Subject: Bench robot arm for our training workshops

We run training workshops for automation apprentices and need a small four-axis SCARA arm with a two-finger electric gripper, about 50 a year. Learners will program it to pick up and stack small parts, for about four hours each school day, in clean, dry rooms.

It must carry 0.5 kg and serve a half circle in front of its base, from 240 to 380 mm from the shoulder axis. It picks parts 15 to 25 mm wide straight off the bench, lifts them at least 90 mm and turns them at least 130° either way. Learners will also make their own jaws for it. A full cycle (down 50 mm, grip, up, a quarter turn, down, release, up and back) should take no more than 10 s, and the arm should return to a spot within 0.5 mm.

Our benches have steel M6 inserts on a 150 mm square, with 16 mm of thread. The base may take 260 x 210 mm, plugs not counted, and the shelf above leaves 650 mm. One person carries the arm to the cupboard, so please stay below 15 kg.

We already own the control cases: 24 V DC, five stepper drivers of up to 3 A, six sensor inputs and a stop button. Their cables end in a 25-pin D-sub and a round 12-pin M16 plug. There is no compressed air.

Learners stand close by. A gripped part must not drop when the power is cut, and no gap on the moving arm should trap a finger.

We hope to pay about €3,500 per arm without the control case. Our own workshop has a saw, a drill press, a small lathe and a mill, and we'd like to do repairs there.

**Design reasoning**

**What the half circle and the bench ask for**

Links of 225 and 200 mm reach 425 mm. With the elbow bent 120° the gripper comes in to √(225² + 200² − 225 × 200) = 214 mm, inside the 240 asked for. A shoulder range of ±100° covers the half circle even at full stretch. Close in, the elbow must point left for one side and right for the other.

Both main joints turn about upright axes, so gravity loads their bearings but not their motors. I estimate 2.5 kg for the link with its shafts, 3.6 kg for the forearm, and 2.3 kg for everything that lifts, payload included. The tilting moment at the shoulder is then (2.5 × 0.11 + 3.6 × 0.33 + 2.3 × 0.425) × 9.81 = 24 N m, and the inertia about 1 kg m².

**Where to put the lift**

The whole arm could climb a column at the base. That would raise about 8.4 kg, or 82 N before any acceleration. A lift at the wrist raises 2.3 kg, or 23 N, so the lift goes to the end of the forearm.

This sets the heights. The forearm plate's underside lies 262 mm above the bench: 2.5 under the fingertips at their lowest, 156 from fingertip to wrist plate, 100 of stroke and 3.5 left at the top. A roll motor right above the wrist bearing would add its 40 mm length to that stack. It rides on top of the lifting cage instead and turns the wrist through a long shaft between the guide rods.

**Shoulder and elbow without play**

A planetary gearbox with 10 arcminutes of play would let the gripper wander 1.2 mm at 425 mm. Strain wave reducers of 50:1 avoid that. One full motor step of 1.8° becomes 0.036°, or 0.27 mm at full reach, and microstepping divides it further. Keys alone would bring play back, so each joint shaft has a slit end that a collar clamps on the reducer's output.

Reaching 90°/s in 0.25 s takes 1 kg m² × 6.3 rad/s² = 6.3 N m at the shoulder, against 8 N m rated. If the elbow starts at the same time, the shoulder needs about 9 N m, so the ramp must then last 0.3 s, which takes 7.5 N m. The elbow's 0.16 kg m² needs 1.3 N m to reach 120°/s in 0.25 s, against 4 N m. The elbow motor could stand in the base and drive through a belt, but its unit weighs only 0.47 kg, which adds 0.47 × 0.225² = 0.024 kg m². That doesn't pay for a belt and its stretch, so the motor stands on the elbow.

Matched angular-contact pairs carry the tilt: 24 N m over a 60 mm span is 400 N a bearing at the shoulder, and 8.2 N m over 32 mm is 260 N at the elbow. The shoulder's housing, flange, reducer and motor hang inside the pedestal, 102 + 10 + 62 + 41 = 215 mm. That makes the pedestal 231 mm high and keeps the drive out of the footprint.

**A link that hardly sags with the load**

The first link is a plain 6061 plate, 10 mm thick and at least 120 wide between its hubs. Half a kilogram at full reach bends it by 4.9 × (386³ − 226³) / 3 / (69,000 × 10,000) = 0.11 mm at the gripper. A 6 mm plate would give 0.5 mm, as much as the arm may miss its spot by.

**Lift, held without a brake**

Three hardened 10 mm rods slide in long ball bushings between the forearm plate and a bridge above it. A Tr12 x 2 screw is fixed in the cage, and its bronze nut turns in the forearm, driven 1:1 by a toothed belt. At 50 mm/s the nut turns at 1,500 rpm. Pushing 80 N takes 80 × 5.5 mm × tan 12.1° = 0.09 N m, and the motor holds 0.42 N m at rest; what it keeps of that at 1,500 rpm is to be tested.

With a friction of 0.15 the screw locks itself: friction angle 8.8° against a lead angle of 3.3°. Well greased, at 0.1, that falls to 5.9°, so holding needs a test. A Tr12 x 3, with its 5.2°, would then lock by only 0.7°, too little over a hand.

**Gripper that keeps its grip**

A rack and pinion would let go when the current stops. Here an M6 screw moves a wedge plate, and two slanting slots in it drive the fingers. Wedge travel of 7.5 mm moves each finger 10 mm, so 80 N on the wedge gives 80 × 7.5 / 20 = 30 N of grip before losses. At a friction of 0.2 that holds 12 N, against a payload of 4.9 N. The screw's small lead angle, 3.4°, locks it. Gears of 20 and 40 teeth double the motor's torque and let motor and screw lie side by side, which keeps the gripper short.

Bare fingers open to 31 mm and close to 11. Cross threads near their tips take the learners' jaws.

**Processes for fifty arms a year**

Moulds for the gripper's two shells at, say, €10,000 would add €200 to each of the first year's arms, so the shells are printed in PA12 and painted. The price also rules out castings. The first link, forearm plate, bridge and cable guides are laser-cut from 6061 plate, which asks for one thickness per piece. Seats that must line up are then bored in one set-up. The two main joints' housings, flanges and shafts are turned, with their seats on one axis. The pedestal is sawn tube welded to laser-cut steel, its top ring faced after welding. The cover is folded from 1.5 mm 5052 sheet and welded. A workshop with saw, lathe and mill can remake most brackets, posts and fingers.

Motors, reducers, bearings, bushings, rails, lead screw, belt, pulleys, sensors and connectors are bought.

**Cables that cross four moving joints**

The harness leaves the rear box through a 20 mm conduit and plugs into a junction board under the cover. Inside, two loops of 32 mm radius roll with the lift, 8 times the diameter of the 4 mm lead and 6.4 times that of the gripper's 5 mm cable. Below the wrist, that cable hangs in a free bight which takes only the roll.

**Building and servicing it**

The shoulder unit is built aside and lowered through the pedestal's 104 mm ring. The link follows, then the forearm slides on to the elbow shaft with lift, wrist and gripper in place, and the elbow drive goes on top. Each collar is tightened through a window in its housing. A slack turn of harness lets the cover be raised and unplugged. The lift belt is endless and runs round the nut, so the cage plate and the bridge must come off to change it.

**Check against the brief**

- Payload 0.5 kg: to be tested on a first arm; the torque and grip figures above leave room.
- Reach 240 to 380 mm over a half circle: met, 214 to 425 mm over ±100°.
- Lift 90 mm off the bench: met, 100 mm, starting 2.5 mm above it.
- Turn 130°: met, ±150°.
- Parts of 15 to 25 mm, own jaws: met, 11 to 31 mm, with M3 threads.
- Cycle 10 s: about 8 s plus ramps; to be tested.
- Return within 0.5 mm: to be tested. There are no encoders, so lost steps stay unseen until the arm homes again.
- Bench inserts: met; the screws enter 14 mm.
- Base 260 x 210 mm: met, 230 x 184 mm.
- Height 650 mm: 573 mm to the conduit's crown with the elbow half bent, 595 with the forearm raised; to be tested at both ends of its swing.
- Mass 15 kg: met by estimate, 11 to 12.5 kg; to be weighed. Unscrewed and stretched out, the arm tips: 22 N m against 12 × 9.81 × 0.092 = 11 N m. Even folded it tips, with 13 N m. So each arm comes with a strap that keeps it folded and two M6 inserts for the cupboard's shelf, and a hand must stay on it until it is screwed down.
- Control case: plug types and currents fit, as the largest motor takes 2.8 A, and six sensors fill the six inputs. The D-sub's gender and both plugs' pin layouts must be asked of the buyer. To be tested: three of these sensors run on 5 V, and the case must be able to lower the lift's and the gripper's driver currents and to notice when these motors stall.
- Part held without power: both screws lock by calculation; the lift's is to be tested when greased.
- No finger traps: missed. The wrist keeps 25 mm all round in the nose, but in the lift's top 22 mm the gap above it closes to 3.5 mm. There the driver's current is limited to 0.4 A, for a push of about 70 N with the screw well greased, and less when it runs drier. The 12 mm slot between link and forearm, where the elbow stops meet, the gripper's shell, which turns past the cable gland at 8 mm, the closing gripper and the fingertips over the bench can pinch too, so hands must keep clear. For gripper and bench, both drivers' currents are capped to the pinch forces of ISO/TS 15066, to be measured on a first arm, which may slow the cycle. Screws that lock also keep hold of a caught finger when the power is cut. The lift can then be turned with a 4 mm hex key, which comes with the arm: it goes through a hole in the forearm plate into a socket under the motor's pulley, and each turn moves the lift 2 mm. The gripper's screw must turn from outside too, but a post and the finger spring lie under its end, so a way in is still to be worked out, as is a place for the cable gland 25 mm clear of the turning shell. So is a forearm 22 mm higher over the link, with a longer elbow shaft, rods, lift screw, roll shaft and sensor tube, to leave 25 mm above the wrist and 34 in the slot; the elbow's and the lift's stops and home sensors must then find places out of reach.
- Learners close by: not shown for a blow. With both joints at full speed the stretched arm's gripper moves at 0.425 × 1.57 + 0.2 × 2.09 = 1.1 m/s. The contact force must be measured against ISO/TS 15066, and the joint speeds lowered to suit.
- Four hours a day: hardened rods and ball bushings serve this; life to be tested at about 1,440 cycles a day, above all that of the bronze nuts and the bending cables. The rods have no bellows, which suits clean rooms only.
- €3,500: not costed; bought and made parts must be priced for fifty arms before release. Laser-cut plates, folded sheet, printed shells and open-loop steppers serve it.
- Repairs in the customer's workshop: partly met. Posts, fingers and cable guides can be remade there; the sheet cover, the gears and the printed shells can't. These would have to be stocked as spares; whether that will do is a question to the buyer.

The model below doesn't have the higher forearm, the stops and sensors out of reach, the gland clear of the shell or the gripper's hand drive yet, and its parts list lacks the strap, the shelf's inserts and the hex key. I hold back its release until it has them and the forces of pinches and blows are measured.

design.py (build123d, millimetres) builds the pieces and their assembly, and ends with product, the parts list, where each made piece names the folder of its shop programs. Part 1 of 4:

FILE: design.py
"""Benchtop four-axis SCARA arm with a two-finger electric gripper."""

import functools
import math

from build123d import *


# ---------------------------------------------------------------- axes and pose
LINK_LENGTH, FOREARM_LENGTH = 225, 200
SHOULDER_POSE, ELBOW_POSE, LIFT_POSE = -10, 63, 47
SHOULDER_SWING, ELBOW_SWING, LIFT_STROKE, ROLL_SWING, FINGER_STROKE = 100, 120, 100, 150, 10
REDUCTION = 50  # both strain wave reducers

# ---------------------------------------------------------------- fits and fasteners
FIT = 0.04  # play of a pilot, taken off the shaft
TIGHT = 0.03  # interference of a press fit
DOWEL_GRIP = 0.02  # an m6 dowel's hole is reamed so much under size
SHAFT_GRIP, SEAT_GRIP = 0.005, 0.01  # interference under a bearing's inner ring (k5) and round its outer ring (M7)
RING_PLAY = 0.005  # of a bearing's ring that slides on its seat (h5, H6)
CLAMP_PLAY = 0.02  # that a clamping collar takes up
FLANGE_PLAY = 0.1  # lets a reducer centre itself on its clamped shaft
LEAD_IN = 0.3
EDGE_BREAK = 0.3  # on cut edges that a hand meets
PITCH = {2: 0.4, 2.5: 0.45, 3: 0.5, 4: 0.7, 5: 0.8, 6: 1}
CLEAR = {2: 2.4, 2.5: 2.9, 3: 3.4, 4: 4.5, 5: 5.5, 6: 6.6}
CAP_HEAD = {2: 3.8, 2.5: 4.5, 3: 5.5, 4: 7, 5: 8.5, 6: 10}
COUNTERBORE = {4: 8, 5: 9.5, 6: 11}
HEX_KEY = {2: 1.5, 2.5: 2, 3: 2.5, 4: 3, 5: 4, 6: 5}
SHEET_HOLE = 4  # for M3 in folded or welded sheet
SUNK_HEAD = 2.24  # ISO 10642 head, in diameters
WASHER = {2: (2.2, 5, 0.3), 3: (3.2, 7, 0.5), 5: (5.3, 10, 1)}
UP, DOWN, AHEAD, BACK, LEFT, RIGHT = (0, 0, 1), (0, 0, -1), (1, 0, 0), (-1, 0, 0), (0, 1, 0), (0, -1, 0)


def polar(radius, angle):
    return radius * math.cos(math.radians(angle)), radius * math.sin(math.radians(angle))


def circle_of(radius, count, start=0):
    return [polar(radius, start + k * 360 / count) for k in range(count)]


def corners(dx, dy, x=0, y=0):
    return [(x + i * dx, y + j * dy) for i in (-1, 1) for j in (-1, 1)]


# ---------------------------------------------------------------- pedestal and rear box
BASE_SIDE, BASE_T, LOBE_R, LOBE_BLEND = 172, 6, 17, 8
BENCH_PITCH, BENCH_SCREW_LENGTH = 150, 20  # the screws go into steel M6 inserts in the bench's top
BENCH_HOLES = corners(BENCH_PITCH / 2, BENCH_PITCH / 2)
BENCH_SCREWS = BENCH_HOLES[1:3]
PIN_HOLES, PIN_HOLE_D = circle_of(BENCH_PITCH / 2, 2), 5
PEDESTAL_D, PEDESTAL_TOP = 130, 231
TUBE_WALL, TOP_RING_T, TOP_RING_BORE, BASE_BORE = 1.5, 5, 104, 124
TUBE_LENGTH = PEDESTAL_TOP - TOP_RING_T - BASE_T
LEAD_HOLE_D, LEAD_HOLE_Z = 20, 110
SHEET, SHEET_R, CHEEK_T = 1.5, 2, 1.5
BOX_HALF, BOX_REAR, BOX_TOP, BOX_KNEE, BOX_SLANT, BOX_CORNER = 40, 132, 228, 79, 30, 5
BOX_INSIDE = BOX_HALF - CHEEK_T
BOX_ROOT = math.sqrt((PEDESTAL_D / 2) ** 2 - BOX_INSIDE**2)  # where a cheek meets the tube
PANEL_HALF, PANEL_SET_BACK = BOX_INSIDE - 0.5, 1
PANEL_X, LID_Z = BOX_REAR - PANEL_SET_BACK, BOX_TOP - PANEL_SET_BACK
PANEL_KNEE = BOX_KNEE + PANEL_SET_BACK * math.tan(math.radians(45 - BOX_SLANT / 2))
PANEL_SLANT_LENGTH, PANEL_NOTCH_R, PANEL_NOTCH_AT = 90, 58, 75
BAR, BAR_HOLES = 6, [(0, -28), (0, 28)]
LID_BAR_X, REAR_BAR_Z, SLANT_BARS, LID_LIP = 71, 215, (20, 60), 19
BASE_GLAND_X, GLAND_HOLE_D, GLAND_HEIGHT, CONDUIT_D = 91, 20.5, 29, 20
MOTOR_SOCKET_Z, SENSOR_SOCKET_Z, SENSOR_SOCKET_D = 160, 120, 16
EARTH_LUG = (5.5, 3.2, 0.8, 12)  # ring, hole, thickness, reach
DB25, DE9, DSUB_SHELL_H = (53, 47, 39.8), (30.8, 25, 17.7), 9.2  # D-sub: flange, fixing centres, outside of the male shell
DB25_CUT_OUT = (42.7, 11.6)  # IEC 60807-3 for rear mounting, and the coat

# ---------------------------------------------------------------- shoulder
CAP_T, CAP_SPIGOT, CAP_RECESS_D = 8, 7, 80
CAP_SCREWS = circle_of(57, 6, 30)
STOP_R, STOP_GROOVE_W, STOP_GROOVE_DEPTH, STOP_GROOVE_HALF = 46.5, 9.5, 6, SHOULDER_SWING + 27
BUFFER_W, BUFFER_AT = 8.5, SHOULDER_SWING + 6  # the pin meets a buffer's face one degree past the range
SHOULDER_PIN, ELBOW_PIN = (8, 16, 6.5), (6, 20, 11)  # stop pins: diameter, length, and how far they stand out
B7005, SHOULDER_SPAN, SHOULDER_BEARING_SUNK = (25, 47, 12), 60, 3
SHOULDER_HOUSING_D, SHOULDER_HOUSING_H, SHOULDER_FOOT_D, SHOULDER_FOOT_T = 63, 102, 86, 8
SHOULDER_WAIST, ELBOW_WAIST = (54, SHOULDER_FOOT_T, 86), (48, 16, 50)  # diameter, from, to
SHOULDER_PILOT_D, SHOULDER_PILOT_H, SHOULDER_FLANGE_T = 64, 2, 10
SHOULDER_HOUSING_SCREWS, SHOULDER_FOOT_SCREWS = circle_of(27.5, 6), circle_of(37, 4)
SHOULDER_HUB_D, SHOULDER_HUB_T, LINK_PILOT_D, LINK_PILOT_H = 78, 7, 30, 4
HUB_WINDOWS, HUB_WINDOW_D = circle_of(25, 6, 30 + SHOULDER_POSE), 12
KM5, KM4 = (25, 1.5, 38, 7), (20, 1, 32, 6)  # locknuts: thread, pitch, outside, width
# Reducers: body, length, pilot, shaft, shaft length, key width, key height over the axis, screw, screw circle
SHOULDER_GEAR, ELBOW_GEAR = (60, 62, 40, 14, 35, 5, 9, 5, 52), (40, 50, 26, 10, 26, 3, 6.2, 4, 34)
SHOULDER_REDUCER_SCREWS, ELBOW_REDUCER_SCREWS = circle_of(SHOULDER_GEAR[8] / 2, 4, 45), circle_of(ELBOW_GEAR[8] / 2, 4, 45)
REDUCER_GRIP = 2.5  # of the shoulder's motor flange, under the reducer's screws
SHOULDER_KEYED, ELBOW_KEYED, KEY_TOP_PLAY = 35, 19, 0.3
# A collar clamps each joint shaft's slit end on its reducer's shaft. Collars: bore, outside, width, screw, its radius, its length
SHOULDER_COLLAR, ELBOW_COLLAR = (22, 42, 15, 6, 15.5, 16), (16, 34, 13, 5, 12.5, 14)
SHOULDER_END, ELBOW_END, SLIT_W, SLIT_SHORT = 20, 17, 1.5, 1  # the slits stop short of the thread
# A collar's D bore goes on a flat of the shaft, as far as a land (diameter, length); a snap ring SW 22 keeps the shoulder's collar up there
SHOULDER_LAND, ELBOW_LAND, COLLAR_FLAT, COLLAR_RING = (23, 2), (18, 3), 1, (24.5, 21.5, 1.2)
SHOULDER_CHAMBER_D, SHOULDER_WINDOW_D, ELBOW_WINDOW_D = 48, 12, 10  # the collars' screws go in through these windows
ELBOW_SPOT_D, ELBOW_SPOT_DEPTH = 14, 6.5  # a spot face, on which the drill of the elbow's window starts square
INNER_SPACER_WALL = 2
CAP_Z = PEDESTAL_TOP - CAP_SPIGOT
SHOULDER_HOUSING_Z = CAP_Z - SHOULDER_HOUSING_H
SHOULDER_UPPER_Z = CAP_Z + SHOULDER_BEARING_SUNK - B7005[2]
SHOULDER_LOWER_Z = SHOULDER_UPPER_Z - SHOULDER_SPAN
SHOULDER_DRIVE_Z = SHOULDER_HOUSING_Z - SHOULDER_FLANGE_T
SHOULDER_SHAFT_Z = SHOULDER_LOWER_Z - 9 - SHOULDER_END
SHOULDER_COLLAR_Z = SHOULDER_SHAFT_Z + SHOULDER_END - SHOULDER_LAND[1] - SHOULDER_COLLAR[2] / 2  # its middle
COLLAR_RING_Z = SHOULDER_COLLAR_Z - SHOULDER_COLLAR[2] / 2 - COLLAR_RING[2]

# ---------------------------------------------------------------- first link
LINK_Z, LINK_T, LINK_ELBOW_D = PEDESTAL_TOP + CAP_T + 1, 10, 120
LINK_TOP = LINK_Z + LINK_T
DISC_D, DISC_T, DISC_SCREW_R = 102, 2, 32.5
DISC_SCREWS, SHOULDER_SHAFT_TAPS = circle_of(DISC_SCREW_R, 6), circle_of(DISC_SCREW_R, 6, SHOULDER_POSE)
BLOCK, BLOCK_AT = (28, 12, 6), (LINK_LENGTH - 46, 38)
BLOCK_HOLES = [(-8, 0), (8, 0)]
BLOCKS = [(BLOCK_AT[0], side * BLOCK_AT[1]) for side in (-1, 1)]
BLOCK_SCREWS = [(x + u, y + v) for x, y in BLOCKS for u, v in BLOCK_HOLES]
FLAG_D, FLAG_AT = 8, polar(STOP_R, 180 - SHOULDER_SWING - 1)  # the sensor sees it from 96 degrees on into the buffer

# ---------------------------------------------------------------- elbow
B7004, ELBOW_SPAN, ELBOW_BEARING_SUNK = (20, 42, 12), 32, 5
ELBOW_HUB_D, ELBOW_HUB_T, ELBOW_PILOT_D, ELBOW_HUB_SCREW_R = 52, 8, 24, 20
ELBOW_HUB_SCREWS, ELBOW_SHAFT_TAPS = circle_of(ELBOW_HUB_SCREW_R, 6, 30), circle_of(ELBOW_HUB_SCREW_R, 6, 30 - ELBOW_POSE)
ELBOW_HOUSING_D, ELBOW_HOUSING_H, ELBOW_LIP_D = 58, 68, 37
ELBOW_HOUSING_SCREWS, ELBOW_FLANGE_SCREWS = circle_of(25, 6, 30), circle_of(25, 4)
ELBOW_FLANGE_D, ELBOW_FLANGE_T, ELBOW_FLANGE_RIM = 62, 6, 1.5
ELBOW_PIN_AT, STOP_SLEEVE = (46, 0), (16, 10)  # the sleeve: diameter, length
ELBOW_SENSOR_AT = polar(55, 18)  # it sees a stop block from 109 degrees on into the stop
PLATE_Z, PLATE_T = 262, 10
PLATE_TOP = PLATE_Z + PLATE_T
ELBOW_LOWER_Z = PLATE_TOP - ELBOW_BEARING_SUNK
ELBOW_UPPER_Z = ELBOW_LOWER_Z + ELBOW_SPAN
ELBOW_NUT_Z = ELBOW_UPPER_Z + B7004[2]
ELBOW_SHAFT_TOP = ELBOW_NUT_Z + 8 + ELBOW_END
ELBOW_COLLAR_Z = ELBOW_SHAFT_TOP - ELBOW_END + ELBOW_LAND[1] + ELBOW_COLLAR[2] / 2  # its middle
ELBOW_HOUSING_TOP = PLATE_TOP + ELBOW_HOUSING_H
ELBOW_DRIVE_Z = ELBOW_HOUSING_TOP + ELBOW_FLANGE_T

# ---------------------------------------------------------------- cover
COVER_HALF, COVER_FRONT, COVER_FACE_HALF = 62, 263, 28.5
COVER_BACK, COVER_BACK_FACET = -46, 24
COVER_Z, COVER_TOP, STEP_Z, TOWER_X, STEP_R, SKIRT_X = 250, 512, 442, 163, 35, 160
COVER_CORNER_X = COVER_FRONT - (COVER_HALF - COVER_FACE_HALF)
FRONT_SEAM_X, BACK_SEAM_X = COVER_CORNER_X - 11, 30
COVER_PLAY, COVER_ROOM, COVER_SLOT = 0.3, 2, 6  # for a welded cover: play where it is screwed, room at facets and back, slots in its sides
LEDGE, LEDGE_X = (20, 4, 10), (45, 205)  # the cover stands on these while its screws are out
ARM_GLAND_X = 75
NOSE_T, NOSE_MOUTH, FINGER_GAP = PLATE_Z - COVER_Z, 102, 25  # the wrist rises into the nose with a finger's gap of ISO 13854 all round
NOSE_FIXINGS = [(x, side * y) for x, y in ((167, 55.5), (256.5, 26)) for side in (-1, 1)]
NOSE_SCREW_X, SIDE_SCREW_X, BACK_SCREW_X = 192, 103, -6
NOSE_SCREW_Z, PLATE_SCREW_Z = COVER_Z + NOSE_T / 2, PLATE_Z + PLATE_T / 2

# ---------------------------------------------------------------- lift (x from the wrist axis, the board's from the elbow)
ROD_D, ROD_R, ROD_LENGTH, ROD_FOOT, ROD_HEAD = 10, 24, 170, 1.5, 2
RODS = circle_of(ROD_R, 3, 60)
LIFT_SCREW_D, LIFT_LEAD, LIFT_CREST_GAP = 12, 2, 0.25  # Tr12 x 2, with the crest clearance of ISO 2904
BUSHING_D, BUSHING_LENGTH, BUSHING_SUNK, ROD_HOLE_D = 19, 55, 8, 12  # LM10LUU
B6803, NUT_HOLE_D = (17, 26, 5), 22
NUT_D, NUT_JOURNAL, NUT_THREAD, NUT_RELIEF_D, NUT_FLOAT = 20, 7, 24, 13, 0.15
POST_D, POST_H, POSTS = 10, BUSHING_LENGTH - 2 * BUSHING_SUNK, corners(24, 44)
BRIDGE_Z, BRIDGE_T = PLATE_TOP + POST_H, 10
BRIDGE_TOP = BRIDGE_Z + BRIDGE_T
LIFT_MOTOR_X, FORK_GAP = -80, 42  # GT2 belt of 240
PULLEY_TEETH, BELT_PITCH, BELT_W, PULLEY_FLANGE_D, PULLEY_HUB_H = 40, 2, 6, 28, 8
PULLEY_D = PULLEY_TEETH * BELT_PITCH / math.pi - 0.5
BELT_Z = BRIDGE_Z - 5  # its middle
NUT_SET_Z = BELT_Z - BELT_W / 2 - 1.5 - PULLEY_HUB_H / 2
PULLEY_SET_AT, MOTOR_PULLEY_HUB, NUT_PULLEY_HUB = BELT_Z - NUT_SET_Z, 16, 27
HAND_SOCKET, HAND_KEY_HOLE_D = (4, 10, 6, 2.2), 8  # the socket: hex key, outside, length, spigot
MOTOR_PLATE, MOTOR_PLATE_FEET, BELT_ADJUST = (44, 68, 3), (12, 27), 3
MOTOR_PLATE_R = 12  # the cage plate's ears pass its corners on their way into the pads
LIFT_MOTOR_FEET = corners(*MOTOR_PLATE_FEET, x=LIFT_MOTOR_X)
ROLL_MOTOR_FEET = corners(*MOTOR_PLATE_FEET[::-1], x=ROD_R)
PAD_D, PAD_H, PADS = 10, 3, circle_of(26, 2, 30)
BRIDGE_PADS = circle_of(20, 2, 30)
LIFT_SENSOR_AT, LIFT_SENSOR_BACK = polar(27, 240), 1.5  # behind the pads' faces
ROLL_SENSOR_ANGLE, SENSOR_TUBE, SENSOR_TUBE_WAY = 105, (5, 4, 179), 7  # the tube: outside, bore, length
ROLL_SENSOR_AT, LEAD_BUSH = polar(18, ROLL_SENSOR_ANGLE), (3.9, 1.5, 8)  # the bush grips the lead in the tube's mouth
SENSOR_D, SENSOR_LENGTH, LIFT_FLAG = 5, 26, (6, 4)
BOARD, BOARD_X, BOARD_HOLES, BOARD_STANDOFF = (46, 104, 1.6), 79, corners(18, 47), 8
BOARD_FEET = [(BOARD_X + x, y) for x, y in BOARD_HOLES]
BOARD_HOLE_D, HALL_BOARD_HOLE_D = 3.2, 2.2
BOARD_Z = PLATE_TOP + BOARD_STANDOFF
BOARD_SOCKETS = {"harness": (-6, 0), "elbow motor": (-17, -20), "lift motor": (14, -6), "roll motor": (14, -34), "gripper": (14, 28), "elbow sensor": (-17, 28), "lift sensor": (14, -20), "roll sensor": (2, -42)}
# Steppers: frame, length, corner cut, pilot, shaft, shaft length, screw, screw pitch
NEMA23, NEMA17_SHORT, NEMA17, NEMA11 = (57, 41, 6, 38, 6.35, 20, 4, 47.14), (42, 34, 4, 22, 5, 20, 3, 31), (42, 40, 4, 22, 5, 20, 3, 31), (28, 45, 1.5, 22, 5, 20, 2.5, 23)
LEAD_ASIDE = 11  # a geared motor's socket stands aside of its flange's screws
FLAT = 0.5  # depth of the flat for a set screw

# ---------------------------------------------------------------- wrist and roll
WRIST_D, WRIST_Z, WRIST_T = 64, 200.5, 5
WRIST_TOP = WRIST_Z + WRIST_T
NOSE_OPENING = WRIST_D + 2 * FINGER_GAP
ROD_Z = WRIST_TOP - ROD_FOOT
CAGE_Z, CAGE_T, ROLL_STANDOFF = ROD_Z + ROD_LENGTH - ROD_HEAD, 8, 30
CAGE_TOP = CAGE_Z + CAGE_T
ROLL_PLATE_Z = CAGE_TOP + ROLL_STANDOFF
COUPLING_D, COUPLING_LENGTH, COUPLING_Z, COUPLING_SCREWS = 19, 25, CAGE_TOP + 1, (5, 20)
ROLL_SHAFT_LENGTH, ROLL_SHAFT_END_D, ROLL_SHAFT_END, ROLL_SET_AT = 186.5, 8, 12, 8
MODULE, BACKLASH = 0.8, 0.06
ROLL_TEETH, ROLL_SHIFT, ROLL_FACE = (12, 48), 0.3, 6
CROSS_ROLLER, MR115, WHEEL_H, WHEEL_PILOT_D, WHEEL_LIP_D = (15, 26, 5), (5, 11, 4), 11, 35, 21
WHEEL_SCREWS = circle_of(15.25, 4)
ROLL_MAGNET_AT = polar(15.5, ROLL_SENSOR_ANGLE - ROLL_SWING + 2)  # the sensor sees it from about 141 degrees on to the stop
RING_Z, RING_H, RING_SPIGOT_D, RING_SPIGOT_H, RING_WALL = 186, 14, 58, 1.5, 1.6
RING_TOP = RING_Z + RING_H
WHEEL_Z = RING_TOP - WHEEL_H
RING_FLOOR = RING_TOP - ROLL_FACE - 0.5
SPINDLE_HEAD_D, SPINDLE_HEAD_H, SPINDLE_SUNK = 17.5, 2.5, 2.5
BOSS_Z = WHEEL_Z + CROSS_ROLLER[2]
PINION_Z, PINION_SHANK = RING_TOP - ROLL_FACE + 0.5, 17.5
ROLL_PIN_D, ROLL_PIN_LENGTHS, ROLL_PIN_R = 3, (10, 18), 25  # stop pins in the wrist plate and in the ring, where the pin also clocks the tool
ROLL_PIN_ANGLE = 180 - ROLL_SWING - 8  # the pins take up 7 degrees, and meet one past the range
PLATE_PINS, RING_PIN = [polar(ROLL_PIN_R, side * ROLL_PIN_ANGLE) for side in (-1, 1)], (-ROLL_PIN_R, 0)
TOOL_SCREWS = [polar(25, a) for a in (25, 155, 205, 335)]  # tool face: four M4 on a 50 circle

# ---------------------------------------------------------------- cable ways (x from the wrist axis)
# Two loops roll with the lift, each between a guide and the cover's side, from a clip on that guide to a clip on the cage:
# the roll axis's leads hang in one on the right, and the gripper's cable stands in an arch on the left.
LOOP_R, LOOP_FRONT, LOOP_SPARE = 32, -44, 6  # at the stroke's ends so much of each leg stays straight
LOOP_BACK = LOOP_FRONT - 2 * LOOP_R
CLIP_W, CLIP_T = 9, 1
LEAD_CLIP, GRIPPER_CLIP, HARNESS_CLIP = (8, 5.5, 11), (8, 5, 11), (16, 13, 15)  # P-clips: the eye's outside and bore, and how far it lies from the screw
GUIDE_Y, GUIDE_T, GUIDE_X, GUIDE_EDGE = 42, 4, (LOOP_BACK - 6, -64), 7
GUIDE_OUT, GUIDE_Z = GUIDE_Y + GUIDE_T, BRIDGE_Z + BRIDGE_T / 2
GUIDE_SCREW_X, HANGER_SCREW_X = (-96, -74), (-54, -42)
EAR_X, EAR_KNEE, EAR_Z = (-60, -36), 32, CAGE_Z + CAGE_T / 2
LEG_DOWN, LEG_UP = (CLIP_W / 2 + LOOP_SPARE + run / 2 for run in (LIFT_POSE, LIFT_STROKE - LIFT_POSE))  # a leg that shortens on the way down, and on the way up
LOOP_Z, ARCH_Z = EAR_Z - LEG_DOWN, 375  # the bends' middles
LOOP_CLIP_Z, ARCH_CLIP_Z, HANGER_CLIP_Z = LOOP_Z + LEG_UP, ARCH_Z - LEG_DOWN, ARCH_Z - LEG_UP
LOOP_GUIDE_FOOT, ARCH_GUIDE_TOP = 290, 430
# From its hanger the gripper's cable runs taut to a gland on the wrist, and rides with the cage through a slot of the forearm plate.
LUG_ANGLE, LUG_R, LUG_W, LUG_RIM, LUG_SCREW_ANGLES = 167, 56, 18, 7, (200, 214)
GRIPPER_CABLE_AT, CABLE_GLAND_M, CABLE_GLAND_H, CABLE_GLAND_THREAD = polar(LUG_R, LUG_ANGLE), 12, 20, 6
CABLE_SLOT, CABLE_NOTCH, CABLE_SLOT_W = [(-54, 14), (-45, 47)], [(-50, 29), (-47, 41)], 11
# The harness is clamped behind both conduit glands, and once more on a post beside its plug (x from the elbow).
HARNESS, RELIEF_H = ((9, 2.6), (4, -4.9)), 28  # motor and sensor cable: diameter, and how far aside of the conduit's middle
HARNESS_POST, HARNESS_POST_AT, HARNESS_CLIP_Z = (10, 20), (50, -18), 330
HARNESS_POST_SCREWS = [(HARNESS_POST_AT[0], HARNESS_POST_AT[1] + y) for y in (-5, 5)]
SERVICE_LOOP_Y, SERVICE_LOOP_Z = 26, (360, 385)  # the middles of its two bends

# ---------------------------------------------------------------- gripper (x toward its front)
FLANGE_D, FLANGE_Z, FLANGE_T = 63, 182, 2.5
GRIP_STANDOFF, GRIP_STANDOFFS = 15, [(-13, 13), (13, 13), (-12, -22), (12, -22)]
GEAR_FLANGE, GEAR_FLANGE_SCREW_Y = (32, 65, 6), (-27, 1.5)
GEAR_FLANGE_TOP = FLANGE_Z - GRIP_STANDOFF
GEAR_FLANGE_Z = GEAR_FLANGE_TOP - GEAR_FLANGE[2]
GRIP_TEETH, GRIP_FACE, GRIP_HUB_D, GRIP_HUB_H, GRIP_GEAR_Z = (20, 40), 5, 13, 6, 169
GRIP_MOTOR_Y = 18
GRIP_SCREW_Y = GRIP_MOTOR_Y - MODULE * sum(GRIP_TEETH) / 2
B685, B623 = (5, 11, 5), (3, 10, 4)
CUP_D, CUP_Z, CUP_H, CUP_COLLAR_D, CUP_LIP_D = 15, 154, 14, 18, 9
GRIP_BEARING_Z = CUP_Z + 2.5
INNER_CLIP, OUTER_CLIP = (11.4, 8.8, 1), (6.8, 4.8, 0.5)  # snap rings without lugs, SB 11 and SW 5: outside, bore, thickness
GRIP_SCREW_M, GRIP_SCREW_Z, GRIP_COLLAR_D, GRIP_COLLAR_H = 6, 130, 6.8, 1.5
LEAD_NUT_D, LEAD_NUT_H, LEAD_NUT_COLLAR = 9, 10, (11, 1.5)
FRAME_X, FRAME_T, FRAME_Z = GEAR_FLANGE[0] / 2, 3, 85
FRAME_HALF, FRAME_FOOT_HALF, FRAME_KNEE = 31.5, 38.5, (99, 118)
WEDGE_STOP, OVERRUN = (GRIP_SCREW_Y, 119.5), 0.3  # this post stops the wedge so far past each end
FRAME_POSTS, FRAME_POST_D = [(-28, 113), (28, 113), WEDGE_STOP], 5  # (y, z)
# Rails MGN9 and MGN7: width, height, length, holes, their pitch, screw, counterbore, its depth
FINGER_RAIL, WEDGE_RAIL = (9, 6.5, 79, 4, 20, 3, 6, 3.5), (7, 4.8, 40, 3, 15, 2, 4.2, 2.3)
# Carriages MGN9C and MGN7H: length, width, height, gap beneath, tapped holes, their depth
FINGER_CARRIAGE, WEDGE_CARRIAGE = (28.9, 20, 10, 2, corners(5, 7.5), 3), (30.8, 17, 8, 1.5, corners(6.5, 6), 2.5)
FINGER_RAIL_Z, WEDGE_RAIL_Y, WEDGE_RAIL_Z = 94, -20.5, 139.5
CARRIAGE_X, BRACKET_X = FRAME_X - FINGER_CARRIAGE[2], FRAME_X - WEDGE_CARRIAGE[2]
BRACKET_Z, BRACKET_H, BRACKET_T, BRACKET_Y = 143, 17, 14, (-30, 1)  # its middle
WEDGE_T, WEDGE_X, WEDGE_STROKE = 4, BRACKET_X - BRACKET_T, 7.5  # it goes down to close
WEDGE_STEM, WEDGE_SHOULDER_Z, WEDGE_HOOK, VANE_DIP = 17, 115, 5, 0.3  # the vane cuts the beam only when the fingers close on nothing
FINGER_Y, FINGER, FINGER_Z, FINGER_LENGTH = 20.5, 10, 49.5, 31.5
FINGER_SCREW_Z, FINGER_PAD_Z, STRIP_Z, STRIP_T = (70.5, 77), (53, 60), 66.5, 3.5
CARRIAGE_OUT, MAGNET_OUT, SPRING_OUT, SPRING_Z, STRIP_EDGE = 4.5, -7, 12, 107, 3  # outward of a finger
STRIP_X = CARRIAGE_X - STRIP_T
ROLLER_Y, ROLLER_Z, ROLLER_POST_H = FINGER_Y + CARRIAGE_OUT, 97.5, 9
# Each roller runs in a slanting slot of the wedge, which drives its finger both ways: 80 N on the wedge grips with 30 N.
# A finger's carriage then bears 0.3 of its static rating, and 0.56 at the peak of 150 N.
CAM_SLOPE, CAM_RUN = math.degrees(math.atan2(WEDGE_STROKE, FINGER_STROKE)), math.hypot(WEDGE_STROKE, FINGER_STROKE)
CAM_W, CAM_SPARE, STOP_SLOT_PLAY = B623[1] + 0.1, 1.2, 0.3
SPRING_D, SPRING_WIRE, SPRING_X, SPRING_POST_D, SPRING_POST_HEAD, SPRING_POST_H = 5, 0.5, -1.5, 3.5, 5.5, 7.7
SPRING_COILS, SPRING_FREE = 56, 30  # lengths count between the posts; it takes up the play in the slots with 1.4 to 3.9 N
SPRING_LENGTH = 2 * (FINGER_Y + SPRING_OUT) - SPRING_POST_D
HALL_BOARD, HALL_BOARD_AT, HALL_BOARD_HOLES = (32, 11, 1), (-8.5, 109.5), [(-13, 0), (13, 0)]
OPTO_AT, OPTO_HOLES = (-28.5, 121.5), (-2.5, 2.5)
PLUG_Z, PLUG_POST = 143, 5  # it stands upright between the tool screws
HOOD_LENGTH, HOOD_W, HOOD_H, HOOD_OUTLET = 20, 14, DE9[2] + 1.5, 14  # the cable leaves it downward, so far out
SHELL_Z, SHELL_TOP, SHELL_DEPTH, SHELL_WALL, SHELL_EDGE_R = 82, 185, 21.5, 2, 3
SHELL_HALF, SHELL_FOOT_HALF, SHELL_KNEE = 35, 42, (103, 120)
CARRIAGE_ROOM = (1, 0.5)  # in the front shell: beyond the carriages' ends, and beside them
TAB_Z, TAB_T, TAB_PLAY, TAB_ROOT, TAB_REACH, BARB, BARB_AT = (171, 178), 1.5, 0.5, (6, 12), 7, 0.7, 3  # snap tabs of the shells
BULGE_R, BULGE_Z, LABEL, LABEL_Z, SHELL_SCREWS = 32, 133, (41, 19, 0.8), 102.5, [(-34, 94), (34, 94)]

# ---------------------------------------------------------------- frames of the links
BASE = Pos(0, 0, BENCH_SCREW_LENGTH - BASE_T)  # the bench's face: heights count from it, and its screws end at z = 0
LINK = BASE * Rot(0, 0, 180 + SHOULDER_POSE)
ELBOW = LINK * Pos(LINK_LENGTH, 0, 0)
FORE = ELBOW * Rot(0, 0, ELBOW_POSE)
WRIST = FORE * Pos(FOREARM_LENGTH, 0, 0)
SLANT = Plane((PANEL_X, 0, PANEL_KNEE), x_dir=(-polar(1, BOX_SLANT)[0], 0, -polar(1, BOX_SLANT)[1]), z_dir=(polar(1, BOX_SLANT)[1], 0, -polar(1, BOX_SLANT)[0]))
WORLD, FLIP = Location(), Rot(180, 0, 0)


# ================================================================ sketches and features
def at(x, y, z, way=UP):
    """A place whose z axis points along way."""
    return Location(Plane((x, y, z), x_dir=LEFT if way[0] else AHEAD, z_dir=way))


def on(spots, z, way=UP, x=0):
    return [at(x + u, v, z, way) for u, v in spots]


def across(spots, x, way=AHEAD):
    """Places (y, z) on an upright face."""
    return [at(x, y, z, way) for y, z in spots]


def outline(points, plane=Plane.XY, ease=fillet):
    """A face through corners (x, y); a third value rounds that corner."""
    with BuildSketch(plane) as sketch:
        Polygon(*[p[:2] for p in points], align=None)
        for x, y, size in (p for p in points if len(p) > 2):
            ease(sketch.vertices().sort_by_distance((x, y, 0))[0], size)
    return sketch.sketch


def section(points):
    """Half of a turned piece: corners (diameter, z); a third value chamfers that corner."""
    return outline([(p[0] / 2, *p[1:]) for p in points], Plane.XZ, chamfer)


def strip(path, radii, plane=Plane.XY):
    """The section of a folded sheet that lies left of path; radii are the inner ones of its folds."""
    ways = [(Vector(*b) - Vector(*a)).normalized() for a, b in zip(path, path[1:])]
    lefts = [Vector(-w.Y, w.X) for w in ways]
    near, far = [path[0]], [tuple(Vector(*path[0]) + lefts[0] * SHEET)[:2]]
    for point, a, b, radius in zip(path[1:], lefts, lefts[1:], radii):
        inward = a.cross(b).Z > 0
        near.append((*point, radius + SHEET * inward))
        far.append((*tuple(Vector(*point) + (a + b) * (SHEET / (1 + a.dot(b))))[:2], radius + SHEET * (not inward)))
    return outline([*near, path[-1], tuple(Vector(*path[-1]) + lefts[-1] * SHEET)[:2], *far[::-1]], plane)


def hull(discs):
    """The outline that is stretched round discs (x, y, radius), given counter-clockwise."""
    touches = []
    for (x, y, r), (u, v, s) in zip(discs, discs[1:] + discs[:1]):
        angle = math.degrees(math.atan2(v - y, u - x) - math.acos((r - s) / math.hypot(u - x, v - y)))
        touches.append((Vector(x, y) + polar(r, angle), Vector(u, v) + polar(s, angle)))
    with BuildSketch() as sketch:
        with BuildLine():
            for (start, end), (following, _) in zip(touches, touches[1:] + touches[:1]):
                Line(start, end)
                TangentArc(end, following, tangent=end - start)
        make_face()
    return sketch.sketch


def gear_outline(teeth, shift=0):
    """Involute teeth of 20 degrees, the first on +x."""
    pressure, pitch_r = math.radians(20), MODULE * teeth / 2
    base, root, tip = pitch_r * math.cos(pressure), pitch_r - MODULE * (1.25 - shift), pitch_r + MODULE * (1 + shift)
    involute = lambda a: math.tan(a) - a
    thickness = MODULE * (math.pi / 2 + 2 * shift * math.tan(pressure)) - BACKLASH
    half = lambda r: math.degrees(thickness / (2 * pitch_r) + involute(pressure) - involute(math.acos(min(base / r, 1))))
    start = max(base, root)
    with BuildSketch() as tooth:
        with BuildLine():
            for side in (-1, 1):
                ThreePointArc(*[polar(r, side * half(r)) for r in (start, (start + tip) / 2, tip)])
            ThreePointArc(polar(tip, -half(tip)), (tip, 0), polar(tip, half(tip)))
            Polyline(polar(start, half(start)), polar(root - 1, half(start)), polar(root - 1, -half(start)), polar(start, -half(start)))
        make_face()
    with BuildSketch() as sketch:
        Circle(root)
        with PolarLocations(0, teeth):
            add(tooth.sketch)
    return sketch.sketch


@functools.cache
def cutter(*points):
    with BuildPart() as tool:
        revolve(section([(0, 0), *points]), Axis.Z)
    return tool.part


def cut(places, *points):
    with Locations(*places):
        add(cutter(*points), mode=Mode.SUBTRACT)


def holes(places, d, depth):
    cut(places, (d, 0), (d, -depth), (0, -depth))


def seats(places, d, depth):
    """Bores that fit, with a lead-in."""
    cut(places, (d + 2 * LEAD_IN, 0), (d, -LEAD_IN), (d, -depth), (0, -depth))


def tapped(places, m, depth):
    """Blind threads, drilled two pitches deeper."""
    core, drilled = m - PITCH[m], depth + 2 * PITCH[m]
    cut(places, (m, 0), (m, -depth), (core, -depth), (core, -drilled), (0, -drilled - 0.3 * core))


def countersunk(places, m, depth):
    head = SUNK_HEAD * m
    cut(places, (head, 0), (CLEAR[m], (CLEAR[m] - head) / 2), (CLEAR[m], -depth), (0, -depth))


def counterbored(places, m, depth):
    cut(places, (COUNTERBORE[m], 0), (COUNTERBORE[m], -sunk(m)), (CLEAR[m], -sunk(m)), (CLEAR[m], -depth), (0, -depth))


def sunk(m):
    """Depth of a cap screw's counterbore."""
    return m + 0.5


def block(x, y, z, mode=Mode.ADD):
    """A box between (from, to) on each axis."""
    with Locations((x[0], y[0], z[0])):
        Box(x[1] - x[0], y[1] - y[0], z[1] - z[0], align=Align.MIN, mode=mode)


def flat(d, z):
    """The flat for a set screw, on +x of a shaft."""
    block((d / 2 - FLAT, d), (-d, d), z, Mode.SUBTRACT)


def keyway(reducer, z):
    block((0, reducer[6] + KEY_TOP_PLAY), (-reducer[5] / 2, reducer[5] / 2), z, Mode.SUBTRACT)


def slits(d, z):
    """Two that cross in a shaft's end; one runs out through the keyway."""
    block((-d, d), (-SLIT_W / 2, SLIT_W / 2), z, Mode.SUBTRACT)
    block((-SLIT_W / 2, SLIT_W / 2), (-d, d), z, Mode.SUBTRACT)


def collar_flat(d, z):
    """Clocks a collar; it lies opposite the keyway."""
    block((-d, COLLAR_FLAT - d / 2), (-d, d), z, Mode.SUBTRACT)


def dsub_outline(length, height, plane=Plane.XY):
    """The D of a D-sub, its long side up."""
    short = length / 2 - height * math.tan(math.radians(10))
    return outline([(-short, -height / 2, 2), (short, -height / 2, 2), (length / 2, height / 2, 2), (-length / 2, height / 2, 2)], plane)


def edges_broken(blank, seams=()):
    """A blank with the outlines of its top and its bottom chamfered; the edges at x = seams stay square, for butt welds."""
    with BuildPart() as piece:
        add(blank)
        rims = [edge for face in piece.faces().filter_by(Plane.XY) for edge in face.outer_wire().edges()]
        chamfer([edge for edge in rims if all(abs(edge.center().X - x) > 0.01 for x in seams)], EDGE_BREAK)
    return piece.part


def sleeve(outside, bore, length, edge=LEAD_IN):
    with BuildPart() as piece:
        revolve(section([(bore, 0), (outside, 0, edge), (outside, length, edge), (bore, length)]), Axis.Z)
    return piece.part


# ================================================================ pedestal and rear box
def make_base_plate():
    with BuildPart() as piece:
        with BuildSketch() as plan:
            Rectangle(BASE_SIDE, BENCH_PITCH)
            Rectangle(BENCH_PITCH, BASE_SIDE)
            with Locations(*BENCH_HOLES):
                Circle(LOBE_R)
            fillet([v for v in plan.vertices() if abs(max(abs(v.X), abs(v.Y)) - BASE_SIDE / 2) < 0.01 and min(abs(v.X), abs(v.Y)) < BENCH_PITCH / 2 - 1], LOBE_BLEND)
        extrude(amount=BASE_T)
        holes(on(BENCH_HOLES, BASE_T), CLEAR[6], BASE_T)
        holes(on(PIN_HOLES, BASE_T), PIN_HOLE_D, BASE_T)
        holes([at(0, 0, BASE_T)], BASE_BORE, BASE_T)  # vents the tube
    return piece.part


def make_pedestal_tube():
    with BuildPart() as piece:
        with BuildSketch():
            Circle(PEDESTAL_D / 2)
            Circle(PEDESTAL_D / 2 - TUBE_WALL, mode=Mode.SUBTRACT)
        extrude(amount=TUBE_LENGTH)
        holes([at(PEDESTAL_D / 2, 0, LEAD_HOLE_Z - BASE_T, AHEAD)], LEAD_HOLE_D, 3 * TUBE_WALL)
    return piece.part


def make_top_ring():
    with BuildPart() as piece:
        with BuildSketch():
            Circle(PEDESTAL_D / 2)
            Circle(TOP_RING_BORE / 2, mode=Mode.SUBTRACT)
        extrude(amount=TOP_RING_T)
        holes(on(CAP_SCREWS, TOP_RING_T), 5, TOP_RING_T)
    return piece.part


def make_box_cheek():
    length, height = BOX_REAR - BOX_ROOT, BOX_TOP - BOX_KNEE
    with BuildPart() as piece:
        extrude(outline([(0, -length * math.tan(math.radians(BOX_SLANT))), (length, 0, BOX_CORNER), (length, height, BOX_CORNER), (0, height)]), CHEEK_T, UP)
    return piece.part


def make_box_bar():
    with BuildPart() as piece:
        block((-BAR / 2, BAR / 2), (-BOX_INSIDE, BOX_INSIDE), (-BAR, 0))
        holes(on(BAR_HOLES, 0), 3, BAR)
        holes([at(BAR / 2, 0, -BAR / 2, AHEAD)], 3, BAR)  # M3; on the rear bar it takes the earth
    return piece.part


LID_PATH = [(PANEL_X - SHEET, -LID_LIP), (PANEL_X - SHEET, 0), (BOX_ROOT + 1, 0)]
PANEL_PATH = [(PANEL_X - polar(PANEL_SLANT_LENGTH, BOX_SLANT)[0], PANEL_KNEE - polar(PANEL_SLANT_LENGTH, BOX_SLANT)[1]), (PANEL_X, PANEL_KNEE), (PANEL_X, LID_Z - 2)]
REAR_SCREWS = [(y, REAR_BAR_Z) for _, y in BAR_HOLES]
SLANT_SCREWS = [SLANT.location * Pos(s, y) for s in SLANT_BARS for _, y in BAR_HOLES]
SOCKET_SCREWS = [(side * DB25[1] / 2, MOTOR_SOCKET_Z) for side in (-1, 1)]


def make_box_lid():
    with BuildPart() as piece:
        extrude(strip(LID_PATH, [SHEET_R], Plane.XZ), PANEL_HALF, both=True)
        holes([at(0, 0, 0)], PEDESTAL_D + 1, SHEET)
        holes([at(BASE_GLAND_X, 0, 0)], GLAND_HOLE_D, SHEET)
        holes(on(BAR_HOLES, 0, x=LID_BAR_X), SHEET_HOLE, SHEET)
        holes(across([(y, z - LID_Z) for y, z in REAR_SCREWS], PANEL_X - SHEET), SHEET_HOLE, SHEET)
    return piece.part


def make_connector_panel():
    with BuildPart() as piece:
        extrude(strip(PANEL_PATH, [SHEET_R], Plane.XZ), PANEL_HALF, both=True)
        holes([SLANT.location * Pos(PANEL_NOTCH_AT + PANEL_NOTCH_R, 0)], 2 * PANEL_NOTCH_R, SHEET)
        holes(SLANT_SCREWS + across(REAR_SCREWS, PANEL_X), SHEET_HOLE, SHEET)
        holes(across(SOCKET_SCREWS, PANEL_X), CLEAR[3], SHEET)
        holes([at(PANEL_X, 0, SENSOR_SOCKET_Z, AHEAD)], SENSOR_SOCKET_D + 0.3, SHEET)
        extrude(dsub_outline(*DB25_CUT_OUT, Plane(at(PANEL_X, 0, MOTOR_SOCKET_Z, AHEAD))), SHEET, BACK, mode=Mode.SUBTRACT)
    return piece.part


# ================================================================ shoulder
def make_pedestal_cap():
    top, spigot = CAP_SPIGOT + CAP_T, TOP_RING_BORE - 0.4
    with BuildPart() as piece:
        revolve(section([(B7005[1], 0, LEAD_IN), (spigot, 0, 0.5), (spigot, CAP_SPIGOT), (PEDESTAL_D, CAP_SPIGOT), (PEDESTAL_D, top, 0.5), (CAP_RECESS_D, top, LEAD_IN),
                         (CAP_RECESS_D, CAP_SPIGOT), (B7005[1] - 6, CAP_SPIGOT), (B7005[1] - 6, SHOULDER_BEARING_SUNK), (B7005[1], SHOULDER_BEARING_SUNK)]), Axis.Z)
        with BuildSketch(Plane.XY.offset(top)):
            SlotArc(Edge.make_three_point_arc(*[polar(STOP_R, 180 + k * STOP_GROOVE_HALF) for k in (-1, 0, 1)]), STOP_GROOVE_W)
        extrude(amount=-STOP_GROOVE_DEPTH, mode=Mode.SUBTRACT)
        counterbored(on(CAP_SCREWS, top), 5, top)
        countersunk(on(SHOULDER_HOUSING_SCREWS, CAP_SPIGOT), 4, CAP_SPIGOT)
        holes([at(STOP_R, 0, top)], SENSOR_D, top)  # M5 x 0.5
    return piece.part


def make_stop_buffer():
    """Its face lies on +x. It fills an end of the stop groove, with room to bulge; turned over, the other end."""
    end = STOP_GROOVE_HALF - BUFFER_AT + math.degrees((STOP_GROOVE_W - BUFFER_W) / 2 / STOP_R)
    with BuildPart() as piece:
        with BuildSketch():
            SlotArc(Edge.make_three_point_arc(*[polar(STOP_R, k * end) for k in (-1, 0, 1)]), BUFFER_W)
        extrude(amount=STOP_GROOVE_DEPTH)
        split(bisect_by=Plane.XZ, keep=Keep.BOTTOM)
    return piece.part


SHOULDER_WINDOW = at(SHOULDER_COLLAR[4], SHOULDER_WAIST[0] / 2, SHOULDER_COLLAR_Z - SHOULDER_HOUSING_Z, LEFT)
ELBOW_WINDOW = at(ELBOW_COLLAR[4], ELBOW_HOUSING_D / 2, ELBOW_COLLAR_Z - PLATE_TOP, LEFT)


def make_shoulder_housing():
    top, seat, lip, chamber = SHOULDER_HOUSING_H, SHOULDER_LOWER_Z - SHOULDER_HOUSING_Z, B7005[1] - 6, SHOULDER_CHAMBER_D
    (waist, _, collar), bore = SHOULDER_WAIST, B7005[1] - SEAT_GRIP
    with BuildPart() as piece:
        revolve(section([(chamber, -SHOULDER_PILOT_H), (SHOULDER_PILOT_D - FLANGE_PLAY, -SHOULDER_PILOT_H, 0.5), (SHOULDER_PILOT_D - FLANGE_PLAY, 0), (SHOULDER_FOOT_D, 0, LEAD_IN),
                         (SHOULDER_FOOT_D, SHOULDER_FOOT_T, LEAD_IN), (waist, SHOULDER_FOOT_T), (waist, collar), (SHOULDER_HOUSING_D, collar), (SHOULDER_HOUSING_D, top, LEAD_IN),
                         (bore, top, 0.5), (bore, seat), (lip, seat), (lip, seat - 3), (chamber, seat - 3)]), Axis.Z)
        tapped(on(SHOULDER_HOUSING_SCREWS, top), 4, 11)
        holes(on(SHOULDER_FOOT_SCREWS, 0, DOWN), 5, SHOULDER_FOOT_T)
        holes([SHOULDER_WINDOW], SHOULDER_WINDOW_D, waist / 2)
    return piece.part


def make_shoulder_spacer():
    return sleeve(B7005[1] - 0.2, B7005[1] - 6, SHOULDER_SPAN - B7005[2])


def inner_spacer(bearing, span):
    """As long as the outer one: the locknut is drawn tight on it, and the matched bearings bring their own preload."""
    return sleeve(bearing[0] + 2 * INNER_SPACER_WALL, bearing[0] + 0.1, span - bearing[2])


def make_shoulder_inner_spacer():
    return inner_spacer(B7005, SHOULDER_SPAN)


def make_shoulder_shaft():
    d, bore, relief, shoulder, end = B7005[0] - RING_PLAY, SHOULDER_GEAR[3], KM5[0] - 2.4, B7005[0] + 6, SHOULDER_COLLAR[0] - CLAMP_PLAY
    thread, seat = SHOULDER_LOWER_Z - SHOULDER_SHAFT_Z - 1, SHOULDER_UPPER_Z + B7005[2] - SHOULDER_SHAFT_Z
    face, land = LINK_Z - SHOULDER_SHAFT_Z, SHOULDER_END - SHOULDER_LAND[1]
    low, high = land - SHOULDER_COLLAR[2] - COLLAR_RING[2] - 0.1, land - SHOULDER_COLLAR[2]
    with BuildPart() as piece:
        revolve(section([(bore, 0, 0.5), (end, 0, 0.5), (end, low), (COLLAR_RING[1], low), (COLLAR_RING[1], high), (end, high), (end, land), (SHOULDER_LAND[0], land), (SHOULDER_LAND[0], SHOULDER_END),
                         (d, SHOULDER_END + 1), (d, thread), (relief, thread), (relief, thread + 3), (d, thread + 3), (d, seat),
                         (shoulder, seat), (shoulder, face - SHOULDER_HUB_T), (SHOULDER_HUB_D, face - SHOULDER_HUB_T, LEAD_IN), (SHOULDER_HUB_D, face, LEAD_IN),
                         (LINK_PILOT_D - FIT, face), (LINK_PILOT_D - FIT, face + LINK_PILOT_H, 0.5), (bore + 6, face + LINK_PILOT_H), (bore + 6, SHOULDER_KEYED), (bore, SHOULDER_KEYED)]), Axis.Z)
        keyway(SHOULDER_GEAR, (0, SHOULDER_KEYED))
        slits(end, (0, SHOULDER_END - SLIT_SHORT))
        collar_flat(end, (0, land))
        holes(on(SHOULDER_SHAFT_TAPS, face), 5, SHOULDER_HUB_T)
        holes(on(HUB_WINDOWS, face), HUB_WINDOW_D, SHOULDER_HUB_T)
    return piece.part

def make_shoulder_motor_flange():
    top, floor = SHOULDER_FLANGE_T, SHOULDER_FLANGE_T - SHOULDER_PILOT_H - 0.2
    with BuildPart() as piece:
        revolve(section([(SHOULDER_GEAR[2], 0, LEAD_IN), (SHOULDER_FOOT_D, 0, LEAD_IN), (SHOULDER_FOOT_D, top, LEAD_IN), (SHOULDER_PILOT_D, top, LEAD_IN), (SHOULDER_PILOT_D, floor), (SHOULDER_GEAR[2], floor)]), Axis.Z)
        holes(on(SHOULDER_REDUCER_SCREWS, floor), CLEAR[5], floor)
        holes(on(SHOULDER_REDUCER_SCREWS, floor), COUNTERBORE[5], floor - REDUCER_GRIP)
        holes(on(SHOULDER_FOOT_SCREWS, top), CLEAR[5], top)
    return piece.part


# ================================================================ first link and elbow
def link_blank():
    with BuildPart() as piece:
        extrude(hull([(0, 0, PEDESTAL_D / 2), (LINK_LENGTH, 0, LINK_ELBOW_D / 2)]), LINK_T, UP)
    return piece.part


def make_first_link():
    with BuildPart() as piece:
        add(edges_broken(link_blank()))
        seats([at(0, 0, 0, DOWN)], LINK_PILOT_D, LINK_T)
        holes(on(DISC_SCREWS, LINK_T), CLEAR[5], LINK_T)
        holes([at(STOP_R, 0, LINK_T)], SHOULDER_PIN[0] - DOWEL_GRIP, LINK_T)
        seats(on([FLAG_AT], 0, DOWN), FLAG_D - DOWEL_GRIP, LINK_T)
        seats([at(LINK_LENGTH, 0, LINK_T)], ELBOW_PILOT_D, LINK_T)
        for places, m in ((on(ELBOW_HUB_SCREWS, 0, DOWN, LINK_LENGTH), 5), (on(BLOCK_SCREWS, 0, DOWN), 4)):
            counterbored(places, m, LINK_T)
            cut(places, (COUNTERBORE[m] + 2 * EDGE_BREAK, 0), (COUNTERBORE[m], -EDGE_BREAK), (0, -EDGE_BREAK))  # these rims lie open under the link
    return piece.part


def make_shoulder_disc():
    with BuildPart() as piece:
        with BuildSketch():
            Circle(DISC_D / 2)
        extrude(amount=DISC_T)
        holes(on(DISC_SCREWS, DISC_T), CLEAR[5], DISC_T)
    return piece.part


def make_stop_block():
    with BuildPart() as piece:
        Box(*BLOCK, align=(Align.CENTER, Align.CENTER, Align.MIN))
        holes(on(BLOCK_HOLES, BLOCK[2]), 4, BLOCK[2])
    return piece.part


def make_elbow_shaft():
    d, bore, relief, shoulder, end = B7004[0] - RING_PLAY, ELBOW_GEAR[3], KM4[0] - 1.6, B7004[0] + 6, ELBOW_COLLAR[0] - CLAMP_PLAY
    seat, thread, top = ELBOW_LOWER_Z - LINK_TOP, ELBOW_NUT_Z - LINK_TOP + 0.5, ELBOW_SHAFT_TOP - LINK_TOP
    land = top - ELBOW_END + ELBOW_LAND[1]
    with BuildPart() as piece:
        revolve(section([(bore + 4, -LINK_PILOT_H), (ELBOW_PILOT_D - FIT, -LINK_PILOT_H, 0.5), (ELBOW_PILOT_D - FIT, 0), (ELBOW_HUB_D, 0, LEAD_IN), (ELBOW_HUB_D, ELBOW_HUB_T, LEAD_IN),
                         (shoulder, ELBOW_HUB_T), (shoulder, seat), (d, seat), (d, thread - 3), (relief, thread - 3), (relief, thread), (d, thread), (d, top - ELBOW_END - 1),
                         (ELBOW_LAND[0], top - ELBOW_END), (ELBOW_LAND[0], land), (end, land), (end, top, 0.5), (bore, top, 0.5), (bore, top - ELBOW_KEYED), (bore + 4, top - ELBOW_KEYED)]), Axis.Z)
        keyway(ELBOW_GEAR, (top - ELBOW_KEYED, top))
        slits(end, (top - ELBOW_END + SLIT_SHORT, top))
        collar_flat(end, (land, top))
        holes(on(ELBOW_SHAFT_TAPS, 0, DOWN), 5, ELBOW_HUB_T)
    return piece.part


def make_elbow_housing():
    top, seat, d = ELBOW_HOUSING_H, ELBOW_NUT_Z - PLATE_TOP, ELBOW_HOUSING_D - FLANGE_PLAY
    (waist, low, high), bore = ELBOW_WAIST, B7004[1] - SEAT_GRIP
    with BuildPart() as piece:
        revolve(section([(bore, 0, 0.5), (d, 0, LEAD_IN), (d, low), (waist, low), (waist, high), (d, high), (d, top, 0.5),
                         (B7004[1] + 1, top), (B7004[1] + 1, seat + 3), (ELBOW_LIP_D, seat + 3), (ELBOW_LIP_D, seat), (bore, seat)]), Axis.Z)
        tapped(on(ELBOW_HOUSING_SCREWS, 0, DOWN), 4, 12)
        tapped(on(ELBOW_FLANGE_SCREWS, top), 4, 12)
        holes([ELBOW_WINDOW], ELBOW_SPOT_D, ELBOW_SPOT_DEPTH)
        holes([ELBOW_WINDOW], ELBOW_WINDOW_D, ELBOW_HOUSING_D / 2)
    return piece.part


def make_elbow_spacer():
    return sleeve(B7004[1] - 0.2, ELBOW_LIP_D, ELBOW_SPAN - B7004[2])


def make_elbow_inner_spacer():
    return inner_spacer(B7004, ELBOW_SPAN)


def make_elbow_motor_flange():
    top = ELBOW_FLANGE_T
    with BuildPart() as piece:
        revolve(section([(ELBOW_GEAR[2], 0), (ELBOW_HOUSING_D, 0), (ELBOW_HOUSING_D, -ELBOW_FLANGE_RIM, LEAD_IN), (ELBOW_FLANGE_D, -ELBOW_FLANGE_RIM, LEAD_IN), (ELBOW_FLANGE_D, top, LEAD_IN), (ELBOW_GEAR[2], top, LEAD_IN)]), Axis.Z)
        holes(on(ELBOW_REDUCER_SCREWS + ELBOW_FLANGE_SCREWS, top), CLEAR[4], top)
    return piece.part


# ================================================================ forearm
def cover_plan(inset, room=None):
    """The cover's corners, counter-clockwise from the front of its right side, set in from its outside; facets and back by room."""
    room = room or inset
    slip, half, front, back = room * math.sqrt(2) - inset, COVER_HALF - inset, COVER_FRONT - inset, COVER_BACK + room
    left = [(front, COVER_FACE_HALF - slip), (COVER_CORNER_X - slip, half), (COVER_BACK + COVER_BACK_FACET + slip, half), (back, COVER_HALF - COVER_BACK_FACET - slip + room - inset)]
    right = [(x, -y) for x, y in left]
    return [(x, y, SHEET_R) for x, y in (right[1], right[0], *left, right[3], right[2])]


PLATE_HALF = COVER_HALF - SHEET - COVER_PLAY
PLATE_PLAN = cover_plan(SHEET + COVER_PLAY, SHEET + COVER_ROOM)


def edge_screws(out, floor=0):
    """The cover's screws, out beyond the plates' edges: those into the forearm plate, and those into the nose plate."""
    sides = lambda x, z: [at(x, way[1] * (PLATE_HALF + out), z - floor, way) for way in (LEFT, RIGHT)]
    return (sides(SIDE_SCREW_X, PLATE_SCREW_Z) + sides(BACK_SCREW_X, PLATE_SCREW_Z),
            sides(NOSE_SCREW_X, NOSE_SCREW_Z) + [at(PLATE_PLAN[1][0] + out, 0, NOSE_SCREW_Z - floor, AHEAD)])


def lift_bores(x, z, way, thickness, bearing_seat):
    """What the forearm plate and the bridge share: seats for the bushings and a nut bearing, and the ways through."""
    seats(on(RODS, z, way, x), BUSHING_D, BUSHING_SUNK)
    seats([at(x, 0, z, way)], bearing_seat, B6803[2])
    holes([at(x, 0, z, way)], NUT_HOLE_D, thickness)
    holes(on([*RODS, (ROD_R, 0)], z, way, x), ROD_HOLE_D, thickness)
    holes(on([ROLL_SENSOR_AT], z, way, x), SENSOR_TUBE_WAY, thickness)
    holes(on(POSTS, z, way, x), CLEAR[4], thickness)


def cable_slot(ends, thickness, x=0):
    start, end = (Vector(x + u, v) for u, v in ends)
    with BuildSketch() as slot:
        SlotCenterPoint((start + end) / 2, end, CABLE_SLOT_W)
    extrude(slot.sketch, thickness, UP, mode=Mode.SUBTRACT)


def make_forearm_plate():
    with BuildPart() as piece:
        extrude(outline(PLATE_PLAN), PLATE_T, UP)
        seats([at(0, 0, PLATE_T)], B7004[1], ELBOW_BEARING_SUNK)
        holes([at(0, 0, PLATE_T)], ELBOW_LIP_D, PLATE_T)
        countersunk(on(ELBOW_HOUSING_SCREWS, 0, DOWN), 4, PLATE_T)
        lift_bores(FOREARM_LENGTH, PLATE_T, UP, PLATE_T, B6803[1] - SEAT_GRIP)
        holes(on([ELBOW_PIN_AT], PLATE_T), ELBOW_PIN[0] - DOWEL_GRIP, PLATE_T)
        holes(on([ELBOW_SENSOR_AT], PLATE_T) + on([LIFT_SENSOR_AT], PLATE_T, x=FOREARM_LENGTH), SENSOR_D, PLATE_T)  # M5 x 0.5
        cable_slot(CABLE_SLOT, PLATE_T, FOREARM_LENGTH)
        counterbored(on(POSTS, 0, DOWN, FOREARM_LENGTH), 4, PLATE_T)
        countersunk(on(HARNESS_POST_SCREWS, 0, DOWN), 4, PLATE_T)
        holes(on(NOSE_FIXINGS, PLATE_T), CLEAR[3], PLATE_T)
        holes(on(BOARD_FEET, PLATE_T), 3, PLATE_T)
        holes([at(FOREARM_LENGTH + LIFT_MOTOR_X, 0, PLATE_T)], HAND_KEY_HOLE_D, PLATE_T)  # the way to the hand socket
        tapped(edge_screws(0, PLATE_Z)[0], 3, 7)
    return piece.part


def nose_blank():
    rear = SKIRT_X + 1
    with BuildPart() as piece:
        extrude(outline([(rear, -PLATE_HALF, 2), *PLATE_PLAN[:4], (rear, PLATE_HALF, 2)]), NOSE_T, UP)
        with BuildSketch():
            SlotCenterPoint((rear, 0), (FOREARM_LENGTH, 0), NOSE_MOUTH)
        extrude(amount=NOSE_T, mode=Mode.SUBTRACT)
    return piece.part


def make_nose_plate():
    with BuildPart() as piece:
        add(nose_blank())
        holes([at(FOREARM_LENGTH, 0, NOSE_T)], NOSE_OPENING, NOSE_T)
        holes(on(NOSE_FIXINGS, NOSE_T) + edge_screws(0, COVER_Z)[1], 3, NOSE_T)  # M3
    return piece.part


def make_bridge_post():
    with BuildPart() as piece:
        revolve(section([(0, 0), (POST_D, 0, LEAD_IN), (POST_D, POST_H, LEAD_IN), (0, POST_H)]), Axis.Z)
        tapped([at(0, 0, 0, DOWN), at(0, 0, POST_H)], 4, 14)
    return piece.part


GUIDE_TAPS = [at(x, way[1] * GUIDE_Y, BRIDGE_T / 2, way) for way in (RIGHT, LEFT) for x in GUIDE_SCREW_X]
